To: Design team
Subject: Kick-off, tethered relay drone

A start-up that restores radio coverage after floods and fires needs its first aircraft with rescue crews this season. We are to build a tethered coaxial quadcopter: four arms with two rotors each, holding a relay radio aloft for a day at a time. Plan for 60 a year.

What it carries and connects to:
- 12 kg of payload underneath, up to 130 mm tall, on four M4 screws in a 260 mm square, fed with 50 V and Ethernet.
- The customer's relay radio (200 x 160 x 44 mm, 1.5 kg, four ports) and eight rod antennas, 22 mm thick and 388 mm long. They work level, in pairs pointing to four sides.
- A 6 mm tether with optical fibre, an M30 plug and a shackle for an M8 eye. It hangs with 4 kg and pulls up to 100 N in wind.
- A ground unit giving 800 V DC. Loaded hover may take 7.7 kW; gusts may take 12 kW.

Targets:
- At most 45 kg without payload and tether, so that two people can lift it.
- At most 3 m across the propeller tips. Packed for a van: 1.3 m square and 1 m high.
- Two people set it up in 10 minutes without tools.
- If the tether fails, two minutes of hover remain for landing. Touch-down at 0.6 m/s does no damage.
- Rain, blown dust, 24-hour flights.
- Emergency stops on the ground unit, the pilot's radio and the aircraft, none relying on flight software.

Build cost should stay under €30,000 each, with no more than €8,000 of special tooling in the first year. We are a small machining and sheet-metal shop with two fitters, and we have no moulding equipment. Buy in whatever already exists.

# The design

**1. What the rotors must lift**

My mass budget is 34.5 kg. A piece-by-piece tally comes nearer 39.5 kg, so I size lift for the heavier figure: 39.5 + 12 + 4 = 55.5 kg, or about 540 N. Each coaxial pair gives 135 N in hover and 260 N at full speed, so the reserve is 260/135 = 1.9.

The propellers are 37 inch (940 mm). A 30-inch set (762 mm) would need about 940/762 = 1.23 times the hover power, some 9.5 kW, which breaks the 7.7 kW target. Larger ones need more torque for the same lift, and the motors have little to spare. With the rotor axes 800 mm from the centre, neighbouring axes are 1,131 mm apart and the tips clear each other by 191 mm. The span across tips is 2,540 mm.

**2. Direct drive, with a thin continuous margin**

| Each rotor | Needed | Motor gives |
|---|---|---|
| Loaded hover | 3.3 N m | 4.1 N m continuous |
| The same with 100 N of tether pull | 3.7 N m | 4.1 N m continuous |
| Full speed, 3,000 rpm | 6.3 N m | 6.3 N m short-term |

At full speed 6.3 N m x 314 rad/s = 2.0 kW, the motor's short-term rating. No gearbox is needed. A 15 mm shaft runs in two 15 x 28 x 7 bearings.

The tether's pull sets the stator: 3.3 x 600/540 = 3.7 N m, and a tenth above that is 4.1. A stator 20 mm long gives only 3.5. One of 25 mm should give 3.5 x 25/20 = 4.4 in the same housing, and I order it for 4.1. It adds 119 g a motor, 0.95 kg in all, which the battery has to save.

**3. Packing 2.5 m into a van**

Arms that come off would mean remaking eight power pairs, eight signal leads and the mechanical joints at every site. Arms that fold up would stand about 670 + 582 x sin 80° = 1,240 mm high, above the 1 m limit. So they fold 80° down between the legs. The pod's end then stays about 99 mm above the ground and the blade tips over 40 mm, and the craft fits within a 1.15 m square whose sides lie square to the arms.

The price is a hand routine. The upper blades are set within 17° of square to their arms, and the lower ones are all turned 12° the same way so that they pass over and under each other.

**4. An arm joint that thrust closes**

The hinge lies under the arm and a bearing pad sits at the top, so thrust presses the joint shut.
- Moment: 260 N x 507 mm = 132 N m.
- Pad force: 132 N m / 97.5 mm = 1.35 kN.
- The 6 mm hardened pin takes 1.38 kN with the lift included. In double shear that is 25 MPa.

The latch carries only the arm on the ground: 17 N m / 112 mm = 152 N at rest. The landing in section 7 makes that 152 x 71/9.81 = 1.1 kN, or 2.2 kN at the foam's peak, against a 4 kN rating. A 250 N friction stay, 81 mm above the hinge, gives 20 N m against that weight, so by calculation a released arm does not drop. The stay's grip must be measured wet and worn.

The arm is a 50 x 44 mm carbon tube. Bending at the root collar is 260 N x 459 mm / 4,912 mm³ = 24 MPa. An aluminium tube of the same size would weigh about 530 g instead of 306 g and be less stiff.

**5. A hull without moulds**

A moulded carbon shell would be lighter, but I expect its moulds and trimming jigs to use up the €8,000. The hull is therefore 2 mm aluminium 5052 sheet on sawn rails, with a milled 6061 block at each arm. Dowels aim the blocks on the floor. The cost target also favours stock carbon tubes and bought electronics.

**6. Staying up, and getting down**

A converter in a vented bay turns 800 V into 50 V at up to 200 A. Loaded hover takes 150 A x 50 V / 0.97 = 7.7 kW. All eight controllers at full draw take 8 x 47 = 376 A, so a 12 Ah battery supplies the rest of a burst.

That battery also lands the craft. If it starts from the 60% charge at which the craft comes down anyway, 7.2 Ah / 170 A gives 2.5 minutes. A 16 Ah battery would give 3.4, but it weighs 1 kg more, and with these motors hover would then break the 7.7 kW target.

Either remote stop contact, or the mushroom switch on the rear wall, trips a latch in the battery manager. This cuts battery and converter without any flight software. The pilot's receiver has its own fused 5 V feed from the power board. Fed through the flight controller, that stop would fail whenever the controller does.

The mushroom switch has a fault: with the rotors running, a hand reaches the rear wall only through the 191 mm between blade tips. It must become a pull-cord switch on the rear leg, with its cord led out to the tips of the level rear antennas, below the blades and outside their circles. The reach has to be tried with the rotors still, and neither wind nor a slipping antenna may pull the cord.

**7. Legs, tether and payload share the underside**

Four 20 x 16 mm carbon legs splay 7.5°, with braces 305 mm above the ground. The tether's eye hangs from the centre of the brace cross, so a straight pull does not tilt the craft. The payload face is 486 mm up, 150 mm above the highest cap on the connector strip.

For landing I size at 0.7 m/s with 4 mm of give in the foam soles: 0.7² / (2 x 0.004) = 61 m/s². With gravity, 51.5 kg x 71 m/s² / 4 is a mean of about 910 N a leg, and foam may peak at twice that.

**8. Antennas that travel on the legs**

Rods fixed level would reach 769 mm from the centre and lie in the path of the lower blades as the arms fold. Each pair instead pivots beside a leg. A wing screw squeezes two rubber washers, which hold an estimated 4 N m against 0.8 N m of weight. A motor drive would add mass for a job done only at set-up and packing. If a screw is left loose, a stop holds the rods clear of the ground.

**9. Leads across a moving joint**

Each arm's six leads cross the fold side by side, 33 mm above the hinge. Folding draws about 33 mm x 1.4 rad = 46 mm from a slack loop in the hull. A split rubber bung at the pod takes their pull. The antenna feeders loop under each pivot, so swinging the rods out only slackens them.

**Making, at 60 a year**
- Sheet pieces: laser cut, then bent where needed. The pans have corner reliefs and 0.3 mm corner gaps.
- Arm blocks, flanges, pods, radio case, leg brackets, clamps and feet: milled 6061, with pocket corners rounded for the cutter.
- Hinge pins, leg collars, antenna ground discs and flange caps: turned.
- Rod forks, rod bands and antenna stalks: printed PA12. It needs no tool, and in the forks it insulates the rods.
- Gaskets, baffle and soles: cut from foam sheet.
- Bought: motors, propellers, tubes, controllers, converter, battery and its manager, latches, friction stays, connectors.

**Assembly and service**
1. Screw rails, posts and arm blocks to the floor. Fit converter, battery manager and power board.
2. Add the walls and the avionics tray, then the bay, radio and leg brackets.
3. Build the brace frame aside, thread the legs through it, and add the feet.
4. Hang each finished arm on its pin and plug it in while the hull is open.
5. Close the deck. Fit latches, satellite antennas, battery and top box.
6. Fit the antenna pairs, check motor order, and fit the propellers last.

For service, the deck is notched round the latch seats and lifts off with the arms in place once the latches are open. The radio case lowers on slack leads.

**Check against the brief**

| Target | Verdict |
|---|---|
| 12 kg payload | Lift met by calculation: 1,040 N at most against 540 N. Continuous hover to be tested: 3.3 N m of 4.1 |
| Payload 130 mm tall | Met: 150 mm |
| Payload and tether fittings | Met as drawn: four M4 in a 260 mm square, 50 V and Ethernet socket, M30 tether socket, M8 eye |
| Radio and level antennas | Met; set by hand |
| Hover at 7.7 kW | To be tested; calculated 7.7 kW, no margin |
| Gusts within 12 kW | Met: 200 A x 50 V / 0.97 = 10.3 kW |
| 100 N tether pull | Missed as a steady load. Good for gusts. The motors can hold it by calculation, with 3.7 N m of 4.1. Held for hours, though, the pull takes 7.7 x (600/540)^1.5 = 9.0 kW, which the brief allows only in gusts, so the customer must say whether the ground unit can give it |
| 45 kg | Met: 34.5 kg budget, 39.5 kg tally |
| 3 m span | Met: 2.54 m |
| Packed 1.3 m square, 1 m high | Met: under 1.15 m, measured square to the arms, and 894 mm high, blades parked |
| Set-up in 10 minutes | To be tested; arms, antennas and tether need no tools |
| Two minutes on battery | To be tested; calculated 2.5 minutes to a flat battery. If its voltage gives out before two, the craft must come down at a higher charge than 60% |
| 0.6 m/s touch-down | To be drop-tested, once the leg's load in a landing on one foot first is worked out |
| Rain, dust, 24 hours | To be tested, motor temperature first |
| Three stops | Ground unit and pilot's radio: met as wired, with no flight software in the chain. Aircraft: not met until changed as in section 6 |
| €30,000 and tooling | Not costed; sheet, stock tubes and no moulds serve it. Prices, and the two fitters' hours for 60 a year, must be added up before release |

Two weak spots remain. The mass tally is 5 kg over my budget, which leaves hover power no margin. Mass must come out of the milled pieces; each kilogram saves about 0.2 kW. The arm's first bending frequency is an estimated 55 Hz on a rigid root, against 36 Hz in loaded hover and 50 Hz at full speed. The real hinge, pad and hull lower it. Two blades also pulse at twice the rotor's speed, which is about 64 Hz in a hover without payload. The root's stiffness must be worked out, and the root stiffened if the frequency falls among the working speeds. It needs a vibration test.

The model that follows still has the mushroom switch, which holds up its release.

design.py (build123d, millimetres) builds the pieces and their assembly, and ends with product, the parts list, where each made piece names the folder of its shop programs. Its other words: bodies: what moves as one, the first standing still; joins: how the copies of a body hold; joints: a tree, each at 0 in the pose drawn; stops: copies that meet at the end of a range; loops: pins that close a linkage; cables: drawn only; order: each copy with the way it comes from, and how far; show: about six seconds of the product at work; carries: the load of its use; yearly: how many are made in a year; spec: the ratings, loads, sizes and flows of such a product; drives: what moves each axis; tools: tool points with their payload; balances: it walks, flies, swims or balances. Part 1 of 4:

FILE: design.py
"""Tethered coaxial X8 drone: four folding arms, eight rotors, four braced legs with swing-out antenna rods."""
import math
from functools import cache

from build123d import *


# ---------------------------------------------------------------- shop sizes
SHEET, BEND_R = 2, 2
LEAD_IN = 0.5
SLIP = 0.1  # play of a tube in its socket
PITCH = {3: 0.5, 4: 0.7, 5: 0.8, 6: 1, 8: 1.25, 12: 1.75}
CLEAR = {3: 3.4, 4: 4.5, 5: 5.5, 6: 6.6}
CLINCH_HOLE, STUD_HOLE = {3: 4.2, 4: 5.4}, 4  # for self-clinching nuts and the M4 stud
SINK_D = 6.8  # ISO 10642 M3
POINT = math.tan(math.radians(31))  # drill point of 118 degrees

# ---------------------------------------------------------------- hull (z from the arms' axis)
ARM_Z = 716
HULL_HALF, SPUR_HALF, SPUR_END = 180, 35, 292
HULL_CORNER = HULL_HALF - SPUR_HALF * math.sqrt(2)
WING = SPUR_END - (HULL_HALF + HULL_CORNER) / math.sqrt(2)
FLOOR_Z, WALL_H, WALL_BLEND = -50, 102, 20
WALL_Z = FLOOR_Z + SHEET
WALL_TOP = WALL_Z + WALL_H
SEAL_T, SEAL_GAP, SEAL_W = 3, 2, 12  # closed-cell foam, squeezed by a third
SPACER_D = {3: 5.4, 4: 7.1}  # clinched in the deck: its screws clamp through these, not through the gasket
DECK_Z = WALL_TOP + SEAL_GAP
DECK_TOP = DECK_Z + SHEET
FLOOR_END = 269
FLUTE_L, FLUTE_W, FLUTE_DEPTH, FLUTE_PITCH, FLUTES, FLUTE_Z = 224, 8, 0.5, 16, 5, 4
MOUNT_Y, MOUNT_Z = 62, -4
PORT_D, PORT_Z, PORT_WAYS = 13, 34, (-4, 4, 0)  # the receiver's three leads: data, stop contact and supply
SWITCH_D, SWITCH_HOLE, SWITCH_AT, SWITCH_DEPTH = 22, 22.3, (-96, 20), 24  # main switch in the rear wall
RAIL, RAIL_L = 10, 236
RAIL_X = HULL_HALF - SHEET - RAIL / 2
RAIL_ZS = (WALL_Z + RAIL / 2, WALL_TOP - RAIL / 2)
WALL_SCREW_YS = (-99, -33, 33, 99)
DECK_SCREW_YS = (-110, -55, 0, 55, 110)
WING_SCREW_X = 276
POST_W, POST_T, POST_H, POST_SCREW_Y, POST_FOOT_Z = 50, 12, 69, 10, -62
POST_PLAY, POST_LEAD = 0.3, 1  # the bay slides up over the posts

# ---------------------------------------------------------------- spur block and fold (x along the arm)
SPUR_L, SPUR_WINDOW, SPUR_WINDOW_Z, SPUR_WINDOW_R = 38, (56, 75), 7.5, 6
SPUR_W = 2 * (SPUR_HALF - SHEET)
SPUR_ROOF = WALL_TOP - SPUR_WINDOW_Z - SPUR_WINDOW[1] / 2
SPUR_SCREW_X, SPUR_SCREW_Y = 262, 23
DOWEL_D, DOWEL_L, DOWEL_Y, DOWEL_DEPTH, DOWEL_PLAY = 4, 8, 12, 8, 0.02  # aim each spur block on the floor
DOWEL_SLOT = 6  # the second dowel of a pair stands in a slot that points at the first
ROOT_GAP = 2
HINGE_X, HINGE_Z = SPUR_END + ROOT_GAP / 2, -46
HINGE_D, KNUCKLE_R, TOE, LUG_W, LUG_R, LUG_PLAY = 6, 6, 7, 32, 4, 0.3
HEEL, HEEL_X, HEEL_R = 12, 277, 5.2  # stops the folded arm
FOLD = 80
WING_NOTCH = (10, 11)
PIN_PLAY, PIN_HEAD, PIN_TAIL, CLIP_GROOVE = 0.05, (10, 2), 3, (5, 0.75)  # groove for DIN 6799 5
FLANGE_X = SPUR_END + ROOT_GAP
FLANGE_T, FLANGE_TOP, FLANGE_R, FLANGE_BLEND, LUG_NOTCH = 9, 60, 4, 3.5, 17
HORN_W, HORN_TOP, HOOK_Z, HOOK_W, HOOK_DEPTH = 20, 72, 66, 6, 2.5
PAD_Z = (49, 54)  # bears on the spur block in flight
ROOT_SEAL, ROOT_SEAL_Z, ROOT_SEAL_T = (66, 84), 6, 3
LATCH_X, LATCH_RISE, LATCH_W, LATCH_T, LATCH_PIN, LATCH_BACK, LATCH_OPEN = 284, 9, 22, 2, 4, 6.5, 90
LATCH_SCREW_XS = (267, 276)
SEAT_X, SEAT_PLAY = 260, 0.3  # the latch's seat rises through a notch of the deck
BAIL_PIVOT, BAIL_D, BAIL_HALF, BAIL_LIFT = (-20, -1.5), 4, 13.5, 120
STRUT_Y, STRUT_Z, SWIVEL_X, STRUT_EYE_X = 20, 35, 238, 279  # friction stay in the spur's window
STRUT_D, SWIVEL, SWIVEL_RISE, STRUT_BUFFER = 6, (10, 16), 9, (9, 8)  # its brake block swivels on a pin above the rod
STRUT_BAR, STRUT_BASE, STRUT_SCREW_Y = (8, 50, 10), (6, 14), 6  # its two brackets
STRUT_PIN, STRUT_PIN_LS, STRUT_EAR, STRUT_EAR_END, STRUT_PLAY, STRUT_BLEND = 4, (16, 12), 3, 5, 0.1, 2.2

# ---------------------------------------------------------------- arm and pod
MOTOR_X = 800
TUBE_D, TUBE_WALL, TUBE_SEAT = 50, 3, 3
COLLAR_D, COLLAR_WAY, ROOT_COLLAR, POD_COLLAR = 55, 46, 38, 32
PINCH_W, PINCH_DEPTH, PINCH_Z, PINCH_BLEND, PINCH_SEAT = 18, 38, -32.5, 5.5, 8
PINCH_FROM_END, SLIT_W, SLIT_L, RIVET_FROM_END, RIVET_D = (6, 15), 1.5, 26, 16, 4
POD_IN, POD_OUT, POD_W, POD_H, POD_R = 57, 75, 116, 62, 8
POD_WALL, POD_FLOOR, POD_ROOM_R, LID_T, LID_SCREW_INSET = 2.5, 3, 24, 3, 7
POD_L, POD_MID, POD_TOP = POD_IN + POD_OUT, (POD_OUT - POD_IN) / 2, POD_H / 2 - LID_T
TUBE_FROM = FLANGE_X + TUBE_SEAT
TUBE_L = MOTOR_X - POD_IN - TUBE_FROM
LEAD_X, LEAD_SLOT = 64, (11, 22)
DRIVER, DRIVER_Y, DRIVER_SCREW_PITCH = (70, 20, 36), 43, 56
DRIVER_PLUG, DRIVER_PLUG_XS, DRIVER_SOCKET = (22, 10, 16), (-17, 19), 4  # supply and phases, on top of the controller
SUPPLY_D, SIGNAL_D = 5, 3  # leads of a speed controller
ROW_YS, ROW_Z = (12, 6.2, 1.8), -13  # outer, inner and signal lead cross the fold side by side, near the hinge
BUNG_T, BUNG_YS = 4, (16.5, 9.2, 2.9)  # the same leads at the tube's end
BUNG_X = TUBE_FROM + TUBE_L - 2 * BUNG_T
TIE_X, TIE_W, TIE_BASE = 136, 4, (20, 28)

# ---------------------------------------------------------------- motor (z from its mounting face) and propeller
MOTOR_D, MOTOR_BASE_D, BELL_Z, BELL_SHOULDER, BELL_TOP, BELL_TOP_D, HUB_Z, HUB_D = 114, 108, 11, 54, 65, 102, 69, 44
MOTOR_PCD, MOTOR_PILOT, SHAFT_D, BEARING, BEARING_ZS = 50, 30, 15, (28, 7), (2, 45)  # bearings 6902
STATOR_D, STATOR_BORE, STATOR_Z, STATOR_H, SLOTS, POLES, AIR_GAP, MAGNET = 100, 64, 20, 25, 36, 42, 0.6, (2.5, 6)
VENTS, BASE_HOLES, PILOT_PLAY = 6, 12, 0.4
PROP_PILOT, PROP_PCD, PROP_HUB_D, PROP_HUB_T, PROP_PLATE_D = 10, 23, 38, 10, 34
# blade rows: radius, leading edge, trailing edge, pitch angle, thickness, rise
BLADE = [(22, 18, -18, 0, 8.5, 0), (48, 17, -20, 8, 8.5, 0), (74, 19, -32, 15, 8, 0), (104, 24, -56, 18, 7.5, 0), (138, 27, -68, 17, 7, 0),
         (185, 28, -65, 14, 6.5, 1), (245, 27, -54, 12, 5.5, 1), (305, 25, -44, 10, 4.5, 2), (365, 21, -35, 8.5, 4, 2), (420, 16, -27, 7.5, 3.2, 3),
         (454, 10, -23, 7, 2.6, 3), (470, -3, -20, 7, 1.6, 3)]
UPPER_ANGLES, LOWER_ANGLES = (-6, -17, -1, 5), (-5, 5, 1, 6)  # blades from square to their arm

# ---------------------------------------------------------------- deck fittings
BOX_W, BOX_L, BOX_H, BOX_Y, BOX_T, BOX_BEND_R = 190, 290, 102, -17, 1, 3
BOX_TAB_YS, BOX_TAB_W, BOX_TAB, BOX_SCREW_X = (-68, 52), 26, 16, 104
BOX_SLOT, BOX_SLOT_PITCH, BOX_SLOTS, BOX_SLOT_Y = (22, 9), 38, 5, 126
BATTERY = (146, 200, 56)
CAGE_W, CAGE_FOOT, CAGE_SCREW, PAD_L, PAD_T, PAD_GAP = 30, 15, 8.5, 50, 3, 2
INLET_AT, INLET_THREAD, INLET_HOLE, INLET_H = (43, -133), 40, 46, 16  # the battery's socket rises through the deck
STALK_X, STALK_Y, STALK_H, STALK_LEAN = 148, 100, 84, 42
STALK_ROOT, STALK_TIP, STALK_FOOT, STALK_FOOT_X, STALK_PLATE_T = (42, 24), (34, 20), (56, 42), -8, 3
STALK_SCREWS, STALK_WAY, STALK_SPIGOT = ((-29, 11), (-2, 16.5)), 10, 14
STALK_RING, STALK_GROOVE = (17, 2.5), (3.4, 2)  # O-ring under the foot
DISC_X, DISC_D, DISC_T, DISC_UNDER_D, DISC_RIM, DISC_WAY, DISC_PCD, STALK_HEAD_D = 56, 108, 8, 84, 4, 40, 52, 62
PUCK_D, PUCK_H = 78, 28
PUCK_SEAL_BORE, PUCK_SEAL_Z = 27, DISC_T - SEAL_GAP  # a rim on the stalk centres the disc and carries the antenna's gasket
SHELF_L, SHELF_W, SHELF_TOP, SHELF_BAR = 94, 46, 23, (140, 18)
RECEIVER, RECEIVER_X, RECEIVER_PITCH = (56, 40, 22), 56, 40

# ---------------------------------------------------------------- inside the hull and the bay
TRAY_W, TRAY_TOP, TRAY_FLANGE, TRAY_LIP = 144, 12, 26, 12
TRAY_L = 2 * (HULL_HALF - SHEET)
TRAY_SLIDE, TRAY_WINDOW, TRAY_WINDOW_AT = 12, (66, 100), (-24, -112)  # the tray slides forward under the front rail
PILOT, PILOT_PITCH, DAMPER = (70, 90, 22), (54, 74), (10, 8)
AVIONIC, AVIONIC_Y, AVIONIC_PITCH = (96, 60, 24), 112, 80
FIBRE_UNIT, FIBRE_PLUG_YS = (18, 140, 44), (-52, -26, 0, 20, 38, 56)  # stop, flight controller, 12 V, payload, radio, fibre
MANAGER, MANAGER_AT, MANAGER_SCREW_X, MANAGER_SCREW_YS = (126, 60, 32), (3, -134), 44, (-143, -158)
MANAGER_PLUG_YS = (-116, -133, -150)
JACK, JACK_H = 4, 8  # keyed plugs, as they stand out of a unit
BOARD_HALF, BOARD_CUT, BOARD_T, BOARD_HOLE, BOARD_SCREW, BOARD_RISE = 85, 92, 3, 3.2, (30, 72), 10
BOARD_Z = FLOOR_Z + BOARD_RISE
PLUG, PLUG_X, PLUG_Y, PLUG_PITCH, PLUG_PIN_X, PLUG_HOLE = (32, 16, 8), 76, 13, 7.2, 2, 2.7  # XT60 pair
PLUG_Z = BOARD_Z + BOARD_T + PLUG[2] / 2
TERMINAL, TERMINAL_X, TERMINAL_Y, TERMINAL_PITCH, TERMINAL_HOLE = (16, 8), 70, 11.5, 4.2, 2.3  # M6, two to each link
BUSBAR, BUSBAR_PITCH, BUSBAR_REACH, BUSBAR_BOW = (18, 4), 20, 48, (22, 7)  # flexible copper link; its bow takes up the tolerances
BUSBAR_Z = BOARD_Z + BOARD_T + TERMINAL[1]
AUX_X, AUX_Y = 70, 13  # three fused outlets at each side of the board
RECEIVER_OUTLET = (-56, -6.5)  # and one further in, for the backup receiver alone
CONVERTER, CONVERTER_SCREW = (168, 271, 56), (74, 105)
OUTLET, OUTLET_R, OUTLET_Y = (60, 24), 6, TERMINAL_X + BUSBAR_REACH
FEED_PLUG, FEED_PLUG_Y, FEED_SOCKET = (24, 30), 70, (18, 8)  # the 800 V plug, behind a vent of the left wall
FLOOR_WAY, FLOOR_WAY_D, FLOOR_WAY_PCD = (112, 52), 20, 11
WAY_DS = (4.5, 4.5, 4.5, 4.5, 3)  # data and supply of the radio, supply and data of the payload, and the fibre
FAN_D, FAN_X = 50, 54
BAFFLE_Y, BAFFLE_T = 112, 10  # parts the rear vents, where the air comes in, from those at the sides
EARTH_AT, EARTH_STUD_L, EARTH_TONGUE, EARTH_BARREL = (-56, -158), 12, (8, 0.8), (4, 8)

# ---------------------------------------------------------------- bay and radio case
BAY_H = 74
BAY_Z = FLOOR_Z - BAY_H
VENT, VENT_R, VENT_Y, VENT_RIM, VENT_DEPTH, LOUVRES = (76, 50), 4, 70, 4, 10, 5
SOCKET_AT, SOCKET_THREAD, SOCKET_HOLE, SOCKET_D, SOCKET_H, SOCKET_BOOT = (-122, -150), 30, 30.5, 42, 22, 22
HOOD, HOOD_H, HOOD_SCREW, HOOD_LAP = 278, 72, 100, 12
HOOD_OPENING, HOOD_OPENING_R = 180, 20  # the bay's floor roofs it
CASE_H, CASE_PLAY, CASE_ROOM, CASE_FLOOR, CASE_R, CASE_ROOM_R = 46, 0.3, 264, 3, 4, 22
CASE = HOOD - 2 * SHEET - 2 * CASE_PLAY
CASE_Z = BAY_Z - HOOD_H + HOOD_LAP - CASE_H
SEAM_PITCH, SEAMS, SEAM_DEPTH = 52, 5, 1.5  # vee grooves in the front right side; the front left one is smooth
CASE_SCREW_YS = (-104, 0, 104)
PAYLOAD_PITCH, PAYLOAD_TAP = 260, 10  # four M4 under the case
RADIO, RADIO_Y, RADIO_SCREW = (200, 160, 44), 50, (88, 68)
RADIO_PORT_XS, RADIO_PORT_Z, RADIO_PORT_D, RADIO_PORT_L = (15, 37, 67, 89), 19, 8, 12  # at the rear
JUMPER_L, JUMPER_GRIP = 16, 5
PAYLOAD_THREAD, PAYLOAD_HOLE, PAYLOAD_DEPTH, PAYLOAD_SOCKET_Y, DRAIN_D, DRAIN_AT = 16, 16.5, 14, -78, 4, (0, -110)

# ---------------------------------------------------------------- landing gear (z from the floor)
SPLAY, FOOT_X = 7.5, 330
LEG_D, LEG_WALL = 20, 2
SOCKET_BORE = LEG_D + SLIP
BRACKET_Z, BRACKET_W, BRACKET_BODY, BRACKET_FLANGE, BRACKET_BLEND = 664, 50, 28, 5, 4.5
BRACKET_MOUTH, BRACKET_DEPTH, BRACKET_BOLT = 44, 38, 18
BRACKET_SCREW_Y, BRACKET_SCREW_ZS = 19.5, (-16, -45)
BRACKET_WINDOW, BRACKET_WINDOW_AT = (34, 30), (27, -24)
BRACE_Z, CLAMP_H, CLAMP_R, CLAMP_FLAT, SLEEVE_D, SLEEVE_L, SLEEVE_DEPTH, SLEEVE_PIN = 305, 34, 14.5, 16, 26, 40, 38, 14
CLAMP_LUG, CLAMP_LUG_W, CLAMP_SCREW, CLAMP_BLEND = 24.5, 14, (19.5, 11), 3.2
LEG_COLLAR_D, LEG_COLLAR_L = 23, 24
CROSS_R, CROSS_DEPTH, CROSS_BLEND, CROSS_DRILL = 44, 26, 6.5, 19.75
STAY_X, STAY_W, STRIP_W, STRIP_L, COAX_PITCH, COAX_COUNT, COAX_D = 188, 16, 30, 120, 25, 4, 6.35  # SMA 1/4-36
STAY_L = STAY_X * math.sqrt(2)
DIVIDER, DIVIDER_PITCH, DIVIDER_DROP, FEEDER_D = (20, 10, 8), 6, 16, 2.5  # under the strip
CRUSH_D = 6  # sleeve that keeps a stay's screw from crushing the brace
FOOT, FOOT_R, FOOT_TOP, FOOT_CHAMFER, FOOT_BOSS, FOOT_BOSS_D, FOOT_PIN = (64, 46), 9, 19, 3, 41, 27, 31
SOLE_T = 10  # cellular polyurethane, which gives 4 in a landing at 0.7 m/s
LEG_FROM = 17
PIN_D = 3

# ---------------------------------------------------------------- antenna rods (z along the leg, from their pivot)
PIVOT_AT, HANGER_T, HANGER_BACK, HANGER_BLEND = (42.5, -31), 6, 15, 2  # from the leg clamp's middle; the hanger lies on the side of its lug
PIVOT_Y = (CLAMP_LUG_W + HANGER_T) / 2
PIVOT_OUT = PIVOT_AT[0] * math.cos(math.radians(SPLAY)) + PIVOT_AT[1] * math.sin(math.radians(SPLAY))
LEVEL, DROOP = 90 + SPLAY, 22.5  # the rods work level
SWING = LEVEL + DROOP
HUB_R, AXLE_D, AXLE_L = 11, 5, 90
HANGER_NECK, HANGER_KNEE, PIVOT_STOP = (-14, -2.5), 26, (6, 16)  # between the fork's cheeks
FRICTION, FRICTION_GAP = (20, 1.5), 1.3  # rubber washers on both sides of the hanger
ROD_D, ROD_Y, ROD_FROM, ROD_TO = 22, 19, 10, 398
FORK_D, FORK_TOP, FORK_ENDS, FORK_PLAY, FORK_BEAD = 26, 34, (-33, 44), 0.3, (27, 4)
NUT_FLATS, NUT_POCKET = 8, 7  # the axle's lock nut lies in the fork's long end
KNOB_D, KNOB_L, KNOB_WINGS, KNOB_ANGLE, KNOB_TURN = 14, 15, (30, 6), 35, 180
FEED_D, FEED_Z, FEED_X, FEED_WAY, FEED_RECESS = 6, 6, 6.5, 4, 18  # ways for the feeders
BRIDGE, BRIDGE_ZS = (-2, 5), (12, 24)  # ties the fork's cheeks, and meets the stop
BAND_ZS = (262, 270, 262, 198)  # front, right, rear, left
BAND_H, BAND_T, BAND_REACH, BAND_BLEND = 28, 1.5, 10, 8
CAP_D, CAP_FROM, CAP_TOP, CAP_PLATE, CAP_PLATE_T, CAP_PLATE_D, CAP_WAY, CAP_HOLE_PITCH = 26, 330, 406, 40, 6, 52, 16, 28
EYE_FROM, EYE_NECK, EYE_Z = 378, 26, 423
EYE_THREAD, EYE_PITCH, EYE_CORE, EYE_TAP = 15.875, 1.058, 14.75, 10  # 5/8-24 UNEF of an N socket
EYE_SHANK, CONTACT_D, CAP_DRAIN = 8, 6, 3
N_HEX, N_L, N_CAP = (22, 7), 16, (19, 10.5, 8)  # the socket's hexagon and length; its cap's diameter, length and thread


# ================================================================ places
def facing(point, way):
    """A place whose z axis points along way, out of the face that a hole enters."""
    return Location(Plane(origin=point, z_dir=way))


def grid(x, y, z=0, way=(0, 0, 1), at=(0, 0)):
    return [facing((at[0] + i * x, at[1] + j * y, z), way) for i in (-1, 1) for j in (-1, 1)]


def circle_of(pcd, z=0, way=(0, 0, 1)):
    return grid(pcd / math.sqrt(8), pcd / math.sqrt(8), z, way)


def each(frames, places, lift=0):
    return [frame * place * Pos(0, 0, lift) for frame in frames for place in places]


def leg_x(z):
    return FOOT_X - z * math.tan(math.radians(SPLAY))


UP, DOWN, OUT, IN, LEFT, RIGHT = (0, 0, 1), (0, 0, -1), (1, 0, 0), (-1, 0, 0), (0, 1, 0), (0, -1, 0)
QUARTERS = [Rot(0, 0, a) for a in (270, 0, 90, 180)]  # front, right, rear, left
DIAGONALS = [Rot(0, 0, a) for a in (315, 45, 135, 225)]  # front right, rear right, rear left, front left
FLIP = Rot(180, 0, 0)
ORIGIN = [Location()]
RIVET_SIDES = (RIGHT, LEFT, UP)

WALL_HOLES = [facing((0, y, z), OUT) for z in RAIL_ZS for y in WALL_SCREW_YS]
MOUNT_HOLES = [facing((0, y, MOUNT_Z), OUT) for y in (-MOUNT_Y, MOUNT_Y)]
RAIL_SIDE_HOLES = [facing((RAIL / 2, y, 0), OUT) for y in WALL_SCREW_YS]
RAIL_TOP_HOLES = [Pos(0, y, RAIL / 2) for y in DECK_SCREW_YS]
RAIL_POST_HOLES = [Pos(0, y, RAIL / 2) for y in (-POST_SCREW_Y, POST_SCREW_Y)]
DECK_HOLES = each(QUARTERS, [Pos(RAIL_X, y) for y in DECK_SCREW_YS])
FLOOR_HOLES = each(QUARTERS, [Pos(RAIL_X, y) for y in DECK_SCREW_YS if y])
POST_HOLES = each(QUARTERS, [Pos(RAIL_X, y) for y in (-POST_SCREW_Y, POST_SCREW_Y)])
POST_TOP_HOLES = [Pos(POST_PLAY - RAIL / 2, y) for y in (-POST_SCREW_Y, POST_SCREW_Y)]
SPUR_HOLES = [Pos(SPUR_SCREW_X, y) for y in (-SPUR_SCREW_Y, SPUR_SCREW_Y)]
SPUR_FLOOR_HOLES = [Pos(SPUR_SCREW_X, y) for y in (-SPUR_SCREW_Y, 0, SPUR_SCREW_Y)]
DOWEL_HOLES = [Pos(SPUR_SCREW_X, y) for y in (-DOWEL_Y, DOWEL_Y)]
LATCH_HOLES = [Pos(x, 0) for x in LATCH_SCREW_XS]
STRUT_BASE_HOLES = [facing((SPUR_END - SPUR_L, s * STRUT_SCREW_Y, WALL_TOP - SPUR_ROOF / 2), IN) for s in (-1, 1)]
STRUT_EYE_HOLES = [facing((FLANGE_T, s * STRUT_Y, STRUT_Z), OUT) for s in (-1, 1)]
SWITCH_PLACE = facing((0, *SWITCH_AT), OUT)
MANAGER_HOLES = [Pos(s * MANAGER_SCREW_X, y) for s in (-1, 1) for y in MANAGER_SCREW_YS]
WING_HOLES = [facing((WING_SCREW_X, s * SPUR_W / 2, z), (0, s, 0)) for s in (-1, 1) for z in RAIL_ZS]
BRACKET_HOLES = [facing((0, s * BRACKET_SCREW_Y, z), OUT) for z in BRACKET_SCREW_ZS for s in (-1, 1)]
BRACKET_DROP = BRACKET_Z - ARM_Z - FLOOR_Z
BOX_HOLES = [Pos(s * BOX_SCREW_X, y) for s in (-1, 1) for y in BOX_TAB_YS]
CAGE_H = BATTERY[2] + PAD_GAP + SHEET
CAGE_LEGS = [(side, size / 2 + PAD_GAP + SHEET) for side, size in zip(QUARTERS, BATTERY[1::-1] * 2)]
CAGE_HOLES = [side * Pos(half + CAGE_SCREW, 0) for side, half in CAGE_LEGS]
STALK_PLACES = [Pos(STALK_X, STALK_Y), Pos(-STALK_X, STALK_Y) * Rot(0, 0, 180)]
STALK_HOLES = [Pos(x, s * y) for x, y in STALK_SCREWS for s in (-1, 1)]
DECK_NUT_HOLES = each([Pos(0, BOX_Y)], BOX_HOLES) + CAGE_HOLES + each(STALK_PLACES, STALK_HOLES)
RECEIVER_HOLES = [Pos(s * RECEIVER_PITCH / 2, 0) for s in (-1, 1)]
AVIONIC_HOLES = [Pos(s * AVIONIC_PITCH / 2, 0) for s in (-1, 1)]
AVIONIC_PLACE = Pos(0, AVIONIC_Y)
PILOT_HOLES = grid(PILOT_PITCH[0] / 2, PILOT_PITCH[1] / 2)
BOARD_HOLES = grid(*BOARD_SCREW) + grid(*BOARD_SCREW[::-1])
PLUG_PLACES = each(DIAGONALS, [Pos(PLUG_X, s * PLUG_Y) for s in (1, -1)])
PLUG_PINS = [Pos(PLUG_PIN_X, s * PLUG_PITCH / 2) for s in (-1, 1)]  # minus, plus
BUSBAR_PLACES = each(QUARTERS[::2], [Pos(TERMINAL_X, s * TERMINAL_Y) for s in (1, -1)])  # plus and minus, from battery and converter
BUSBAR_HOLES = [Pos(0, 0), Pos(-BUSBAR_PITCH, 0), Pos(BUSBAR_REACH, 0)]
TERMINAL_PLACES = [bar * hole for hole in BUSBAR_HOLES[:2] for bar in BUSBAR_PLACES]
TERMINAL_PINS = list(GridLocations(TERMINAL_PITCH, TERMINAL_PITCH, 4, 4))
POLE_HOLES = each(BUSBAR_PLACES, BUSBAR_HOLES[2:], BUSBAR_Z - FLOOR_Z)
WAYS = [Pos(p.position) for p in PolarLocations(FLOOR_WAY_PCD / 2, len(WAY_DS), 144)]
CONVERTER_HOLES = grid(*CONVERTER_SCREW)
HOOD_HOLES = grid(HOOD_SCREW, HOOD_SCREW)
CASE_HOLES = each(QUARTERS, [facing((CASE / 2, y, CASE_H - HOOD_LAP / 2), OUT) for y in CASE_SCREW_YS])
RADIO_HOLES = grid(*RADIO_SCREW)
RADIO_PORTS = [facing((x, RADIO[1] / 2, RADIO_PORT_Z - CASE_FLOOR), LEFT) for x in RADIO_PORT_XS]
PAYLOAD_HOLES = grid(PAYLOAD_PITCH / 2, PAYLOAD_PITCH / 2, way=DOWN)
COAX_HOLES = [Pos(0, (k - (COAX_COUNT - 1) / 2) * COAX_PITCH) for k in range(COAX_COUNT)]
TURN_CASE = Rot(0, 0, 45)
LID_HOLES = grid(POD_L / 2 - LID_SCREW_INSET, POD_W / 2 - LID_SCREW_INSET, at=(POD_MID, 0))
MOTOR_HOLES = circle_of(MOTOR_PCD)
PROP_HOLES = circle_of(PROP_PCD)
DRIVER_PLACES = [Pos(POD_MID, s * DRIVER_Y) for s in (1, -1)]
DRIVER_HOLES = [Pos(s * DRIVER_SCREW_PITCH / 2, 0) for s in (-1, 1)]
DRIVER_SOCKETS = [Pos(x, 0, DRIVER[2] - DRIVER_SOCKET) for x in DRIVER_PLUG_XS]
ROOT_MOUTH = facing((FLANGE_T + ROOT_COLLAR, 0, 0), OUT)
POD_MOUTH = facing((-POD_IN - POD_COLLAR, 0, 0), IN)
LEAN = Rot(0, -SPLAY, 0)
BRACKET_SOCKET = Pos(leg_x(BRACKET_Z) - HULL_HALF, 0, 0) * LEAN * Pos(0, 0, -BRACKET_MOUTH) * FLIP
LEG_TOP = BRACKET_Z / math.cos(math.radians(SPLAY)) - BRACKET_MOUTH + BRACKET_DEPTH
LEG_L = LEG_TOP - LEG_FROM
LEG_BOLT = LEG_L - BRACKET_DEPTH + BRACKET_BOLT
BRACE_FROM = CROSS_R - CROSS_DEPTH
BRACE_L = leg_x(BRACE_Z) - CLAMP_FLAT - SLEEVE_L + SLEEVE_DEPTH - BRACE_FROM
BRACE_PIN = BRACE_L - SLEEVE_DEPTH + SLEEVE_PIN
CLAMP_SCREW_HOLES = [facing((CLAMP_SCREW[0], CLAMP_LUG_W / 2, s * CLAMP_SCREW[1]), LEFT) for s in (-1, 1)]
SLEEVE_MOUTH = facing((-CLAMP_FLAT - SLEEVE_L, 0, 0), IN)
CROSS_MOUTHS = each(QUARTERS, [facing((CROSS_R, 0, 0), OUT)])
SOLE = LEAN.inverse() * Pos(0, 0, SOLE_T)


def pinch_holes(mouth):
    return [facing(((mouth * Pos(0, 0, -d)).position.X, -PINCH_W / 2, PINCH_Z), RIGHT) for d in PINCH_FROM_END]


def rivet_holes(mouth):
    x = (mouth * Pos(0, 0, -RIVET_FROM_END)).position.X
    return [facing(Vector(x, 0, 0) + Vector(side) * COLLAR_D / 2, side) for side in RIVET_SIDES]


# ================================================================ features
def turned(points):
    return Solid.revolve(Face(Wire.make_polygon([(r, 0, z) for r, z in points])), 360, Axis.Z)


def cut(places, points):
    with Locations(*places):
        add(turned(points), mode=Mode.SUBTRACT)


def drill(places, d, depth, above=0):
    cut(places, [(0, above), (d / 2, above), (d / 2, -depth), (0, -depth)])


def core_depth(d, depth):
    return depth + 3 * PITCH[d]


def tap(places, d, depth):
    """Blind thread, with its core hole and drill point."""
    r, deep = (d - PITCH[d]) / 2, core_depth(d, depth)
    cut(places, [(0, 0), (d / 2, 0), (d / 2, -depth), (r, -depth), (r, -deep), (0, -deep - r * POINT)])


def socket(places, d, depth):
    """Flat-bottomed bore with a lead-in."""
    cut(places, [(0, 0), (d / 2 + LEAD_IN, 0), (d / 2, -LEAD_IN), (d / 2, -depth), (0, -depth)])


def countersink(places, depth):
    r = CLEAR[3] / 2
    cut(places, [(0, 0), (SINK_D / 2, 0), (r, r - SINK_D / 2), (r, -depth), (0, -depth)])


def holes(places, d):
    """Round holes in the open sketch."""
    with Locations(*[(p.position.X, p.position.Y) for p in places]):
        Circle(d / 2, mode=Mode.SUBTRACT)


def bend_section(t, r, leg):
    """A square bend and its flange. The sheet lies at x < 0 on y = 0 to t, and turns up to y = leg."""
    with BuildSketch() as section:
        with Locations((0, r + t)):
            Circle(r + t)
            Circle(r, mode=Mode.SUBTRACT)
        Rectangle(r + t, r + t, align=Align.MIN, mode=Mode.INTERSECT)
        if leg > r + t:
            with Locations((r, r + t)):
                Rectangle(t, leg - r - t, align=Align.MIN)
    return section.sketch


def fold(frame, half, length, leg, t=SHEET, r=BEND_R, ears=0):
    """A flange that rises from a sheet lying on z = 0; its outer face is at x = half, and its ears close the corners."""
    extrude(frame * Pos(half - r - t, 0, 0) * (Plane.XZ * bend_section(t, r, leg)), length / 2, both=True)
    if ears:
        with Locations(frame * Pos(half, 0, r + t)):
            Box(t, length + 2 * ears, leg - r - t, align=(Align.MAX, Align.CENTER, Align.MIN))


CORNER_GAP, RELIEF = 0.3, 2
ON_FLOOR = (Align.CENTER, Align.CENTER, Align.MIN)
HANGING = (Align.CENTER, Align.CENTER, Align.MAX)


def pan_sides(halves, t, r):
    """For a pan with sides at even angles and at these distances: the turn, distance, bend length and ear of each side."""
    step = 2 * math.pi / len(halves)
    reach = lambda own, other: (other - own * math.cos(step)) / math.sin(step)
    sides = []
    for k, half in enumerate(halves):
        other = halves[k - 1]
        bend = reach(half - r - t, other - r - t) - RELIEF
        sides.append((Rot(0, 0, math.degrees(k * step)), half, 2 * bend, reach(half - t, other - t) - CORNER_GAP - bend))
    return sides


def pan_floor(sides, t, r):
    corners = [(turn * Pos(half - r - t, s * length / 2)).position for turn, half, length, _ in sides for s in (-1, 1)]
    with BuildSketch() as floor:
        Polygon(*[(p.X, p.Y) for p in corners], align=None)
    return floor.sketch


def near(shapes, *points):
    return [min(shapes, key=lambda s: (s.center() - Vector(p)).length) for p in points]


def concave(sketch):
    """The inside corners of the open sketch."""
    face = sketch.faces()[0]
    ring = [Vector(0.2 * math.cos(a), 0.2 * math.sin(a)) for a in (0.1 + k * math.pi / 12 for k in range(24))]
    return [v for v in sketch.vertices() if sum(face.is_inside(v.center() + d) for d in ring) > 13]


# ================================================================ hull
def hull_outline(end, inset=0):
    """Square with four spurs that reach to end."""
    half, spur = HULL_HALF - inset, SPUR_HALF - inset
    with BuildSketch() as outline:
        Rectangle(2 * half, 2 * half)
        with PolarLocations(0, 2, 45, 180):
            Rectangle(2 * (end - inset), 2 * spur)
        fillet(concave(outline), WALL_BLEND + inset)
    return outline.sketch


def wall_section():
    reach = WING / math.sqrt(2)
    with BuildSketch() as section:
        with BuildLine():
            face = FilletPolyline((reach, -HULL_CORNER - reach), (0, -HULL_CORNER), (0, HULL_CORNER), (reach, HULL_CORNER + reach), radius=WALL_BLEND)
            step, corner = SHEET / math.sqrt(2), HULL_CORNER + SHEET * math.tan(math.pi / 8)
            back = FilletPolyline((reach - step, -HULL_CORNER - reach - step), (-SHEET, -corner), (-SHEET, corner),
                                  (reach - step, HULL_CORNER + reach + step), radius=WALL_BLEND + SHEET)
            Line(face @ 0, back @ 0)
            Line(face @ 1, back @ 1)
        make_face()
    return section.sketch


def flutes():
    with BuildSketch(Plane.YZ) as slots:
        with Locations((0, FLUTE_Z)), GridLocations(0, FLUTE_PITCH, 1, FLUTES):
            SlotOverall(FLUTE_L, FLUTE_W)
    return slots.sketch


@cache
def make_hull_wall():
    wings = [(Pos(-HULL_HALF, 0, 0) * Rot(0, 0, s * 45), -s) for s in (-1, 1)]
    with BuildPart() as wall:
        extrude(Pos(0, 0, WALL_Z) * wall_section(), WALL_H, dir=UP)
        extrude(flutes(), -FLUTE_DEPTH, mode=Mode.SUBTRACT)
        drill(WALL_HOLES, CLEAR[3], SHEET)
        drill(MOUNT_HOLES, CLEAR[4], SHEET)
        for wing, side in wings:
            drill([wing * facing((WING_SCREW_X, side * SPUR_HALF, z), (0, side, 0)) for z in RAIL_ZS], CLEAR[3], SHEET + 1, 1)
            with Locations(wing * Pos(SPUR_END, side * SPUR_HALF, WALL_Z)):
                Box(2 * WING_NOTCH[0], 4 * SHEET, 2 * WING_NOTCH[1], mode=Mode.SUBTRACT)
    return wall.part


def make_port_wall():
    with BuildPart() as wall:
        add(make_hull_wall())
        drill([facing((0, 0, PORT_Z), OUT)], PORT_D, SHEET)
    return wall.part


def make_switch_wall():
    with BuildPart() as wall:
        add(make_hull_wall())
        drill([SWITCH_PLACE], SWITCH_HOLE, SHEET)
    return wall.part


def make_wall_rail():
    with BuildPart() as rail:
        Box(RAIL, RAIL_L, RAIL)
        drill(RAIL_SIDE_HOLES + RAIL_TOP_HOLES, 3, RAIL)
        drill(RAIL_POST_HOLES, CLEAR[4], RAIL)
    return rail.part


POST_TAP, WING_TAP, SPUR_TAP, LID_TAP = 10, 7, 9, 9
POST_FOOT_HOLES = [facing((0, s * BRACKET_SCREW_Y, POST_FOOT_Z), OUT) for s in (-1, 1)]
POST_SIDE_HOLES = each([Pos(0, 0, BRACKET_DROP)], BRACKET_HOLES) + POST_FOOT_HOLES


def make_bay_post():
    with BuildPart() as post:
        Box(POST_T, POST_W, POST_H, align=(Align.MAX, Align.CENTER, Align.MAX))
        chamfer(post.edges().group_by(Axis.Z)[0], POST_LEAD)
        tap(POST_TOP_HOLES, 4, POST_TAP)
        drill(POST_SIDE_HOLES, 4, POST_T)
    return post.part


def dowel_slots():
    with BuildSketch() as slots:
        with Locations(*each(DIAGONALS, DOWEL_HOLES[1:])):
            SlotOverall(DOWEL_SLOT, DOWEL_D + DOWEL_PLAY, rotation=90)
    return slots.sketch


def make_floor():
    with BuildPart() as floor:
        with BuildSketch():
            add(hull_outline(FLOOR_END))
            holes(FLOOR_HOLES, CLEAR[3])
            holes(POST_HOLES + each(DIAGONALS, SPUR_FLOOR_HOLES) + CONVERTER_HOLES + MANAGER_HOLES, CLEAR[4])
            holes(each(DIAGONALS, DOWEL_HOLES[:1]), DOWEL_D + DOWEL_PLAY)
            add(dowel_slots(), mode=Mode.SUBTRACT)
            holes(BOARD_HOLES, CLINCH_HOLE[3])
            holes([Pos(*FLOOR_WAY)], FLOOR_WAY_D)
            with Locations((0, OUTLET_Y)):
                RectangleRounded(OUTLET[0] + 2, OUTLET[1] + 2, OUTLET_R + 1, mode=Mode.SUBTRACT)
        extrude(amount=SHEET)
    return floor.part


def deck_outline():
    """Notched round the latches' seats, so that it lifts off while the arms stay on."""
    with BuildSketch() as outline:
        add(hull_outline(SPUR_END))
        with Locations(*each(DIAGONALS, [Pos(SEAT_X - SEAT_PLAY, 0)])):
            Rectangle(SPUR_L, LUG_W + 2 * SEAT_PLAY, align=(Align.MIN, Align.CENTER), mode=Mode.SUBTRACT)
    return outline.sketch


def make_deck():
    with BuildPart() as deck:
        with BuildSketch():
            add(deck_outline())
            holes(DECK_HOLES, SPACER_D[3])
            holes(each(DIAGONALS, SPUR_HOLES), SPACER_D[4])
            holes(DECK_NUT_HOLES, CLINCH_HOLE[3])
            holes(STALK_PLACES, STALK_SPIGOT + 0.4)
            holes([Pos(*INLET_AT)], INLET_HOLE)
        extrude(amount=SHEET)
    return deck.part


def make_deck_gasket():
    with BuildPart() as gasket:
        with BuildSketch():
            add(deck_outline())
            add(hull_outline(SPUR_END - SPUR_L - SHEET + SEAL_W, SEAL_W), mode=Mode.SUBTRACT)
            holes(DECK_HOLES, SPACER_D[3])
            holes(each(DIAGONALS, SPUR_HOLES), SPACER_D[4])
        extrude(amount=SEAL_T)
    return gasket.part


def spur_profile(lug):
    """Side of the spur block, with x from the hull's centre: through the hinge lug and the latch's seat, or beside them."""
    stop = Pos(HINGE_X, HINGE_Z) * Rot(0, 0, -FOLD)
    back, heel = SPUR_END - SPUR_L, HINGE_Z - HEEL
    with BuildSketch() as profile:
        Polygon((back, WALL_Z), (HEEL_X, WALL_Z), (HEEL_X, heel), (SPUR_END, heel), (SPUR_END, WALL_TOP), (back, WALL_TOP), align=None)
        fillet(near(profile.vertices(), (HEEL_X, WALL_Z)), HEEL_R)
        with Locations(stop * Pos(0, -TOE)):
            Rectangle(3 * HEEL, 2 * TOE, align=Align.MIN, mode=Mode.SUBTRACT)
        with Locations((HINGE_X, HINGE_Z)):
            Circle(TOE, mode=Mode.SUBTRACT)
        if lug:
            with Locations((HEEL_X, heel)):
                RectangleRounded(HINGE_X + KNUCKLE_R - HEEL_X, HEEL + KNUCKLE_R, LUG_R, align=Align.MIN)
            with Locations((SPUR_END, HINGE_Z)):
                Rectangle(HEEL, HEEL, align=(Align.MAX, Align.MIN))
            with Locations((SEAT_X, WALL_TOP)):
                Rectangle(SPUR_END - SEAT_X, DECK_TOP - WALL_TOP, align=Align.MIN)
    return Plane.XZ * profile.sketch


def spur_window():
    with BuildSketch(Plane.YZ.offset(SPUR_END)) as window:
        with Locations((0, SPUR_WINDOW_Z)):
            RectangleRounded(*SPUR_WINDOW, SPUR_WINDOW_R)
    return window.sketch


SPUR_TOP_TAPS, LATCH_TAPS = each([Pos(0, 0, WALL_TOP)], SPUR_HOLES), each([Pos(0, 0, DECK_TOP)], LATCH_HOLES)
SEAT_T = SPUR_ROOF + DECK_TOP - WALL_TOP
DOWEL_SEATS = each([Pos(0, 0, WALL_Z)], [hole * FLIP for hole in DOWEL_HOLES])
SPUR_FLOOR_TAPS = each([Pos(0, 0, WALL_Z)], [hole * FLIP for hole in SPUR_FLOOR_HOLES])
AT_SPUR = Pos(-SPUR_END, 0, 0)


def make_spur_block():
    with BuildPart() as block:
        extrude(AT_SPUR * spur_profile(False), SPUR_W / 2, both=True)
        extrude(AT_SPUR * spur_profile(True), LUG_W / 2, both=True)
        extrude(AT_SPUR * spur_window(), SPUR_L, dir=IN, mode=Mode.SUBTRACT)
        socket([AT_SPUR * facing((HINGE_X, s * LUG_W / 2, HINGE_Z), (0, s, 0)) for s in (-1, 1)], HINGE_D, LUG_W)
        drill(each([AT_SPUR], SPUR_TOP_TAPS), 4, SPUR_ROOF + 1)
        drill(each([AT_SPUR], LATCH_TAPS), 4, SEAT_T + 1)
        tap(each([AT_SPUR], SPUR_FLOOR_TAPS + STRUT_BASE_HOLES), 4, SPUR_TAP)
        r = DOWEL_D / 2
        cut(each([AT_SPUR], DOWEL_SEATS), [(0, 0), (r, 0), (r, -DOWEL_DEPTH), (0, -DOWEL_DEPTH - r * POINT)])
        tap(each([AT_SPUR], WING_HOLES), 3, WING_TAP)
    return block.part


# ================================================================ brackets of the friction stay
AT_SWIVEL, AT_EYE = Pos(SWIVEL_X, STRUT_Y, STRUT_Z + SWIVEL_RISE), Pos(STRUT_EYE_X, STRUT_Y, STRUT_Z)
STRUT_BASE_TOP = WALL_TOP - STRUT_Z - SWIVEL_RISE
STRUT_BASE_SEATS = each([AT_SWIVEL.inverse()], STRUT_BASE_HOLES, STRUT_BASE[0])
STRUT_BAR_TAPS = each([AT_EYE.inverse() * Pos(FLANGE_X - FLANGE_T, 0)], STRUT_EYE_HOLES)


def clevis_half(width):
    return width / 2 + STRUT_PLAY + STRUT_EAR


def clevis_hole(width):
    return facing((0, clevis_half(width), 0), LEFT)


def clevis_outline(width, back, t, y0, y1):
    """A bar from y0 to y1 with its back at x = back, and two ears that take this width between them and reach past the pin at x = 0."""
    with BuildSketch() as outline:
        with Locations((back, y0)):
            Rectangle(t, y1 - y0, align=(Align.MAX, Align.MIN))
        with Locations(*[(-STRUT_EAR_END, s * (clevis_half(width) - STRUT_EAR / 2)) for s in (-1, 1)]):
            Rectangle(back + STRUT_EAR_END, STRUT_EAR, align=(Align.MIN, Align.CENTER))
        fillet(concave(outline), STRUT_BLEND)
    return outline.sketch


def strut_base_outline():
    return clevis_outline(SWIVEL[0], SPUR_END - SPUR_L - SWIVEL_X, STRUT_BASE[0], -STRUT_Y - 2 * STRUT_SCREW_Y, clevis_half(SWIVEL[0]))


def strut_eye_outline():
    return clevis_outline(STRUT_D, FLANGE_X - STRUT_EYE_X, STRUT_BAR[0], -STRUT_Y - STRUT_BAR[1] / 2, STRUT_BAR[1] / 2 - STRUT_Y)


def make_strut_base():
    """Screwed to the back of the spur block's roof; the stay's brake block hangs between its ears."""
    with BuildPart() as base:
        extrude(Pos(0, 0, STRUT_BASE_TOP) * strut_base_outline(), STRUT_BASE[1], dir=DOWN)
        drill([clevis_hole(SWIVEL[0])], STRUT_PIN, 2 * clevis_half(SWIVEL[0]))
        drill(STRUT_BASE_SEATS, CLEAR[4], STRUT_BASE[0])
    return base.part


def make_strut_eye():
    """Screwed to the back of the arm flange; the eye of the stay's rod lies between its ears."""
    with BuildPart() as eye:
        extrude(strut_eye_outline(), STRUT_BAR[2] / 2, both=True)
        drill([clevis_hole(STRUT_D)], STRUT_PIN, 2 * clevis_half(STRUT_D))
        drill(STRUT_BAR_TAPS, 4, STRUT_BAR[0] + STRUT_BLEND)
    return eye.part


# ================================================================ arm
def collar_outline(x):
    """Collar with its pinch lug."""
    with BuildSketch() as outline:
        Circle(COLLAR_D / 2)
        Rectangle(PINCH_W, PINCH_DEPTH, align=(Align.CENTER, Align.MAX))
        fillet(concave(outline), PINCH_BLEND)
        fillet(outline.vertices().group_by(Axis.Y)[0], 2)
    return Plane.YZ.offset(x) * outline.sketch


def finish_collar(mouth, depth):
    """Tube seat, cable way, slit, pinch screws and rivet holes."""
    socket([mouth], TUBE_D + SLIP, depth)
    drill([mouth], COLLAR_WAY, depth + TUBE_SEAT + 1)
    with Locations(mouth.position + Vector(0, 0, -PINCH_DEPTH)):
        Box(2 * SLIT_L, SLIT_W, PINCH_DEPTH, mode=Mode.SUBTRACT)
    drill(pinch_holes(mouth), PINCH_SEAT, 0, PINCH_W)
    drill(pinch_holes(mouth), CLEAR[4], PINCH_W / 2)
    drill(pinch_holes(mouth), 4, PINCH_W + 1)
    drill(rivet_holes(mouth), RIVET_D + SLIP, COLLAR_D / 4)


def flange_outline():
    toe = HINGE_Z - TOE
    with BuildSketch() as outline:
        with Locations((0, toe)):
            Rectangle(2 * SPUR_HALF, FLANGE_TOP - toe, align=(Align.CENTER, Align.MIN))
            fillet(outline.vertices().group_by(Axis.Y)[-1], FLANGE_R)
            Rectangle(HORN_W, HORN_TOP - toe, align=(Align.CENTER, Align.MIN))
            Rectangle(LUG_W + 2 * LUG_PLAY, LUG_NOTCH, align=(Align.CENTER, Align.MIN), mode=Mode.SUBTRACT)
        fillet(concave(outline), FLANGE_BLEND)
    return Plane.YZ * outline.sketch


KNUCKLE_W = SPUR_HALF - LUG_W / 2 - LUG_PLAY
KNUCKLE_YS = (KNUCKLE_W / 2 - SPUR_HALF, SPUR_HALF - KNUCKLE_W / 2)
ROOT_DEPTH = FLANGE_T + ROOT_COLLAR - TUBE_SEAT

def make_arm_flange():
    with BuildPart() as flange:
        extrude(flange_outline(), FLANGE_T, dir=OUT)
        extrude(collar_outline(FLANGE_T), ROOT_COLLAR, dir=OUT)
        with BuildSketch(*[Plane.XZ.offset(y) for y in KNUCKLE_YS]):
            with Locations((-ROOT_GAP / 2, HINGE_Z)):
                Circle(KNUCKLE_R)
                Rectangle(ROOT_GAP, 2 * KNUCKLE_R, align=(Align.MIN, Align.CENTER))
        extrude(amount=KNUCKLE_W / 2, both=True)
        with Locations((0, 0, sum(PAD_Z) / 2)):
            Box(ROOT_GAP, 2 * SPUR_HALF, PAD_Z[1] - PAD_Z[0], align=(Align.MAX, Align.CENTER, Align.CENTER))
        with Locations((FLANGE_T, 0, HOOK_Z)):
            Box(2 * HOOK_DEPTH, 2 * HORN_W, HOOK_W, mode=Mode.SUBTRACT)
        drill([facing((-ROOT_GAP / 2, -SPUR_HALF, HINGE_Z), RIGHT)], HINGE_D, 2 * SPUR_HALF)
        drill(STRUT_EYE_HOLES, CLEAR[4], FLANGE_T)
        finish_collar(ROOT_MOUTH, ROOT_DEPTH)
    return flange.part


PIN_GRIP = 2 * SPUR_HALF + 0.3


def hinge_pin_profile():
    r, groove, end = (HINGE_D - PIN_PLAY) / 2, CLIP_GROOVE[0] / 2, PIN_GRIP + PIN_TAIL
    return [(0, -PIN_HEAD[1]), (PIN_HEAD[0] / 2, -PIN_HEAD[1]), (PIN_HEAD[0] / 2, 0),
            (r, 0), (r, PIN_GRIP), (groove, PIN_GRIP), (groove, PIN_GRIP + CLIP_GROOVE[1]),
            (r, PIN_GRIP + CLIP_GROOVE[1]), (r, end - LEAD_IN), (r - LEAD_IN, end), (0, end)]


def make_hinge_pin():
    with BuildPart() as pin:
        with BuildSketch(Plane.XZ):
            Polygon(*hinge_pin_profile(), align=None)
        revolve(axis=Axis.Z)
    return pin.part


def make_root_gasket():
    with BuildPart() as gasket:
        with BuildSketch():
            with Locations((0, ROOT_SEAL_Z)):
                RectangleRounded(*ROOT_SEAL, 3)
            Circle(COLLAR_WAY / 2 + 1, mode=Mode.SUBTRACT)
            with Locations((0, STRUT_Z)):
                RectangleRounded(STRUT_BAR[1] + 2, STRUT_BAR[2] + 2, 2, mode=Mode.SUBTRACT)
        extrude(amount=ROOT_SEAL_T)
    return gasket.part


TUBE_HOLES = [facing(Vector(x, 0, 0) + Vector(side) * TUBE_D / 2, side)
              for x in (ROOT_DEPTH - RIVET_FROM_END, TUBE_L - POD_COLLAR + RIVET_FROM_END) for side in RIVET_SIDES]


def make_arm_tube():
    """Bought carbon tube, 110 GPa along its length: the arm's first mode (55 Hz on a rigid root) lies above the rotors' 30 to 38 Hz."""
    with BuildPart() as tube:
        with BuildSketch(Plane.YZ):
            Circle(TUBE_D / 2)
            Circle(TUBE_D / 2 - TUBE_WALL, mode=Mode.SUBTRACT)
        extrude(amount=TUBE_L)
        drill(TUBE_HOLES, RIVET_D + SLIP, TUBE_D / 4)
    return tube.part


def make_cable_bung():
    """Two of these close round the finished leads, from the pod's side: they shut the hull off from the pod, and take the leads' pull."""
    with BuildPart() as bung:
        with BuildSketch():
            Circle(TUBE_D / 2 - TUBE_WALL - SLIP)
            Rectangle(TUBE_D, TUBE_D, align=(Align.CENTER, Align.MIN), mode=Mode.INTERSECT)
            for y, d in zip(BUNG_YS, (SUPPLY_D, SUPPLY_D, SIGNAL_D)):
                holes([Pos(y, 0), Pos(-y, 0)], d)
        extrude(amount=BUNG_T)
    return bung.part


def pod_outline(inset=0, radius=POD_R):
    with BuildSketch() as outline:
        with Locations((POD_MID, 0)):
            RectangleRounded(POD_L - 2 * inset, POD_W - 2 * inset, radius)
    return outline.sketch


def motor_seat():
    """Openings for a motor's pilot and its lead grommet."""
    with BuildSketch() as seat:
        Circle((MOTOR_PILOT + PILOT_PLAY) / 2)
        with Locations((LEAD_X, 0)):
            SlotOverall(LEAD_SLOT[1], LEAD_SLOT[0], rotation=90)
    return seat.sketch


POD_DRIVER_HOLES = [Pos(0, 0, -POD_H / 2) * hole * FLIP for hole in each(DRIVER_PLACES, DRIVER_HOLES)]


def make_pod():
    with BuildPart() as pod:
        extrude(Pos(0, 0, POD_TOP) * pod_outline(), -(POD_H - LID_T))
        extrude(collar_outline(-POD_IN), POD_COLLAR, dir=IN)
        extrude(Pos(0, 0, POD_TOP) * pod_outline(POD_WALL, POD_ROOM_R), -(POD_H - LID_T - POD_FLOOR), mode=Mode.SUBTRACT)
        extrude(motor_seat(), -POD_H, mode=Mode.SUBTRACT)
        drill(MOTOR_HOLES, CLEAR[4], POD_H)
        tap(each([Pos(0, 0, POD_TOP)], LID_HOLES), 3, LID_TAP)
        countersink(POD_DRIVER_HOLES, POD_FLOOR)
        finish_collar(POD_MOUTH, POD_COLLAR)
    return pod.part


def make_pod_lid():
    with BuildPart() as lid:
        with BuildSketch():
            add(pod_outline())
            add(motor_seat(), mode=Mode.SUBTRACT)
            holes(MOTOR_HOLES, CLEAR[4])
        extrude(amount=LID_T)
        countersink(each([Pos(0, 0, LID_T)], LID_HOLES), LID_T)
    return lid.part


def make_propeller_plate():
    with BuildPart() as plate:
        with BuildSketch():
            Circle(PROP_PLATE_D / 2)
            Circle(PROP_PILOT / 2, mode=Mode.SUBTRACT)
            holes(PROP_HOLES, CLEAR[4])
        extrude(amount=SHEET)
    return plate.part


# ================================================================ deck fittings
BOX_SIDES = pan_sides([BOX_W / 2, BOX_L / 2] * 2, BOX_T, BOX_BEND_R)
BOX_TAB_RELIEF = (2, 7)


def box_slots():
    with BuildSketch() as slots:
        with Locations((0, BOX_SLOT_Y)), GridLocations(BOX_SLOT_PITCH, 0, BOX_SLOTS, 1):
            SlotOverall(*BOX_SLOT)
    return slots.sketch


def make_top_box():
    lid, turn_in = Pos(0, 0, BOX_H) * Rot(0, 180, 0), BOX_T + BOX_BEND_R
    with BuildPart() as box:
        extrude(lid * (pan_floor(BOX_SIDES, BOX_T, BOX_BEND_R) - box_slots()), BOX_T, dir=DOWN)
        for turn, half, length, ears in BOX_SIDES:
            fold(lid * turn, half, length, BOX_H, BOX_T, BOX_BEND_R, ears)
        for s in (-1, 1):
            for y in BOX_TAB_YS:
                tab = Pos(s * BOX_W / 2, y) * Rot(0, 0, 90 + s * 90)
                with Locations(tab):
                    Box(4 * BOX_T, BOX_TAB_W + 2 * BOX_TAB_RELIEF[0], BOX_TAB_RELIEF[1], align=ON_FLOOR, mode=Mode.SUBTRACT)
                fold(tab, BOX_T, BOX_TAB_W, BOX_TAB_RELIEF[1], BOX_T, BOX_BEND_R)
                with Locations(tab * Pos(-BOX_TAB, 0)):
                    Box(BOX_TAB - turn_in + BOX_T, BOX_TAB_W, BOX_T, align=(Align.MIN, Align.CENTER, Align.MIN))
        drill(each([Pos(0, 0, BOX_T)], BOX_HOLES), CLEAR[3], BOX_T)
    return box.part


def cage_roof():
    with BuildSketch() as roof:
        for side, half in CAGE_LEGS:
            with Locations(side):
                Rectangle(half - SHEET - BEND_R, CAGE_W, align=(Align.MIN, Align.CENTER))
        fillet(concave(roof), CAGE_W / 2)
    return roof.sketch


def make_battery_cage():
    turn_in = SHEET + BEND_R
    with BuildPart() as cage:
        extrude(Pos(0, 0, CAGE_H) * cage_roof(), SHEET, dir=DOWN)
        for side, half in CAGE_LEGS:
            fold(side * Pos(0, 0, CAGE_H) * FLIP, half, CAGE_W, CAGE_H - turn_in)
            fold(side * Pos(half, 0) * Rot(0, 0, 180), SHEET, CAGE_W, turn_in)
            with Locations(side * Pos(half + BEND_R, 0)):
                Box(CAGE_FOOT - BEND_R, CAGE_W, SHEET, align=(Align.MIN, Align.CENTER, Align.MIN))
        drill(each([Pos(0, 0, SHEET)], CAGE_HOLES), CLEAR[3], SHEET)
    return cage.part


def make_battery_pad():
    with BuildPart() as pad:
        Box(CAGE_W, PAD_L, PAD_T, align=ON_FLOOR)
    return pad.part


def stalk_rim():
    with BuildSketch() as rim:
        Circle(DISC_WAY / 2 - 2 * SLIP)
        Circle(PUCK_SEAL_BORE / 2, mode=Mode.SUBTRACT)
    return rim.sketch


def make_antenna_stalk():
    top = STALK_H - STALK_PLATE_T
    with BuildPart() as stalk:
        with BuildSketch():
            with Locations((STALK_FOOT_X, 0)):
                RectangleRounded(*STALK_FOOT, 5)
            holes(STALK_HOLES, CLEAR[3])
        extrude(amount=STALK_PLATE_T)
        Cylinder(STALK_SPIGOT / 2, 2 * SHEET, align=HANGING)
        with BuildSketch(Plane.XY.offset(top)):
            with Locations((DISC_X, 0)):
                Circle(STALK_HEAD_D / 2)
            holes(each([Pos(DISC_X, 0)], circle_of(DISC_PCD)), CLEAR[3])
        extrude(amount=STALK_PLATE_T)
        extrude(Pos(DISC_X, 0, STALK_H) * stalk_rim(), PUCK_SEAL_Z)
        for share, x, z in ((0, 0, STALK_PLATE_T), (0.5, 0.42 * STALK_LEAN, STALK_H / 2), (1, STALK_LEAN + 4, top)):
            with BuildSketch(Plane.XY.offset(z)):
                with Locations((x, 0)):
                    RectangleRounded(*[a + share * (b - a) for a, b in zip(STALK_ROOT, STALK_TIP)], 7)
        loft()
        for x, z in ((0, 0), (0.42 * STALK_LEAN, STALK_H / 2), (STALK_LEAN + 6, STALK_H)):
            with BuildSketch(Plane.XY.offset(z)):
                with Locations((x, 0)):
                    Circle(STALK_WAY / 2)
        loft(mode=Mode.SUBTRACT)
        drill(ORIGIN, STALK_WAY, 2 * SHEET)
        with BuildSketch():
            Circle((sum(STALK_RING) + STALK_GROOVE[0]) / 2)
            Circle((sum(STALK_RING) - STALK_GROOVE[0]) / 2, mode=Mode.SUBTRACT)
        extrude(amount=STALK_GROOVE[1], mode=Mode.SUBTRACT)
    return stalk.part
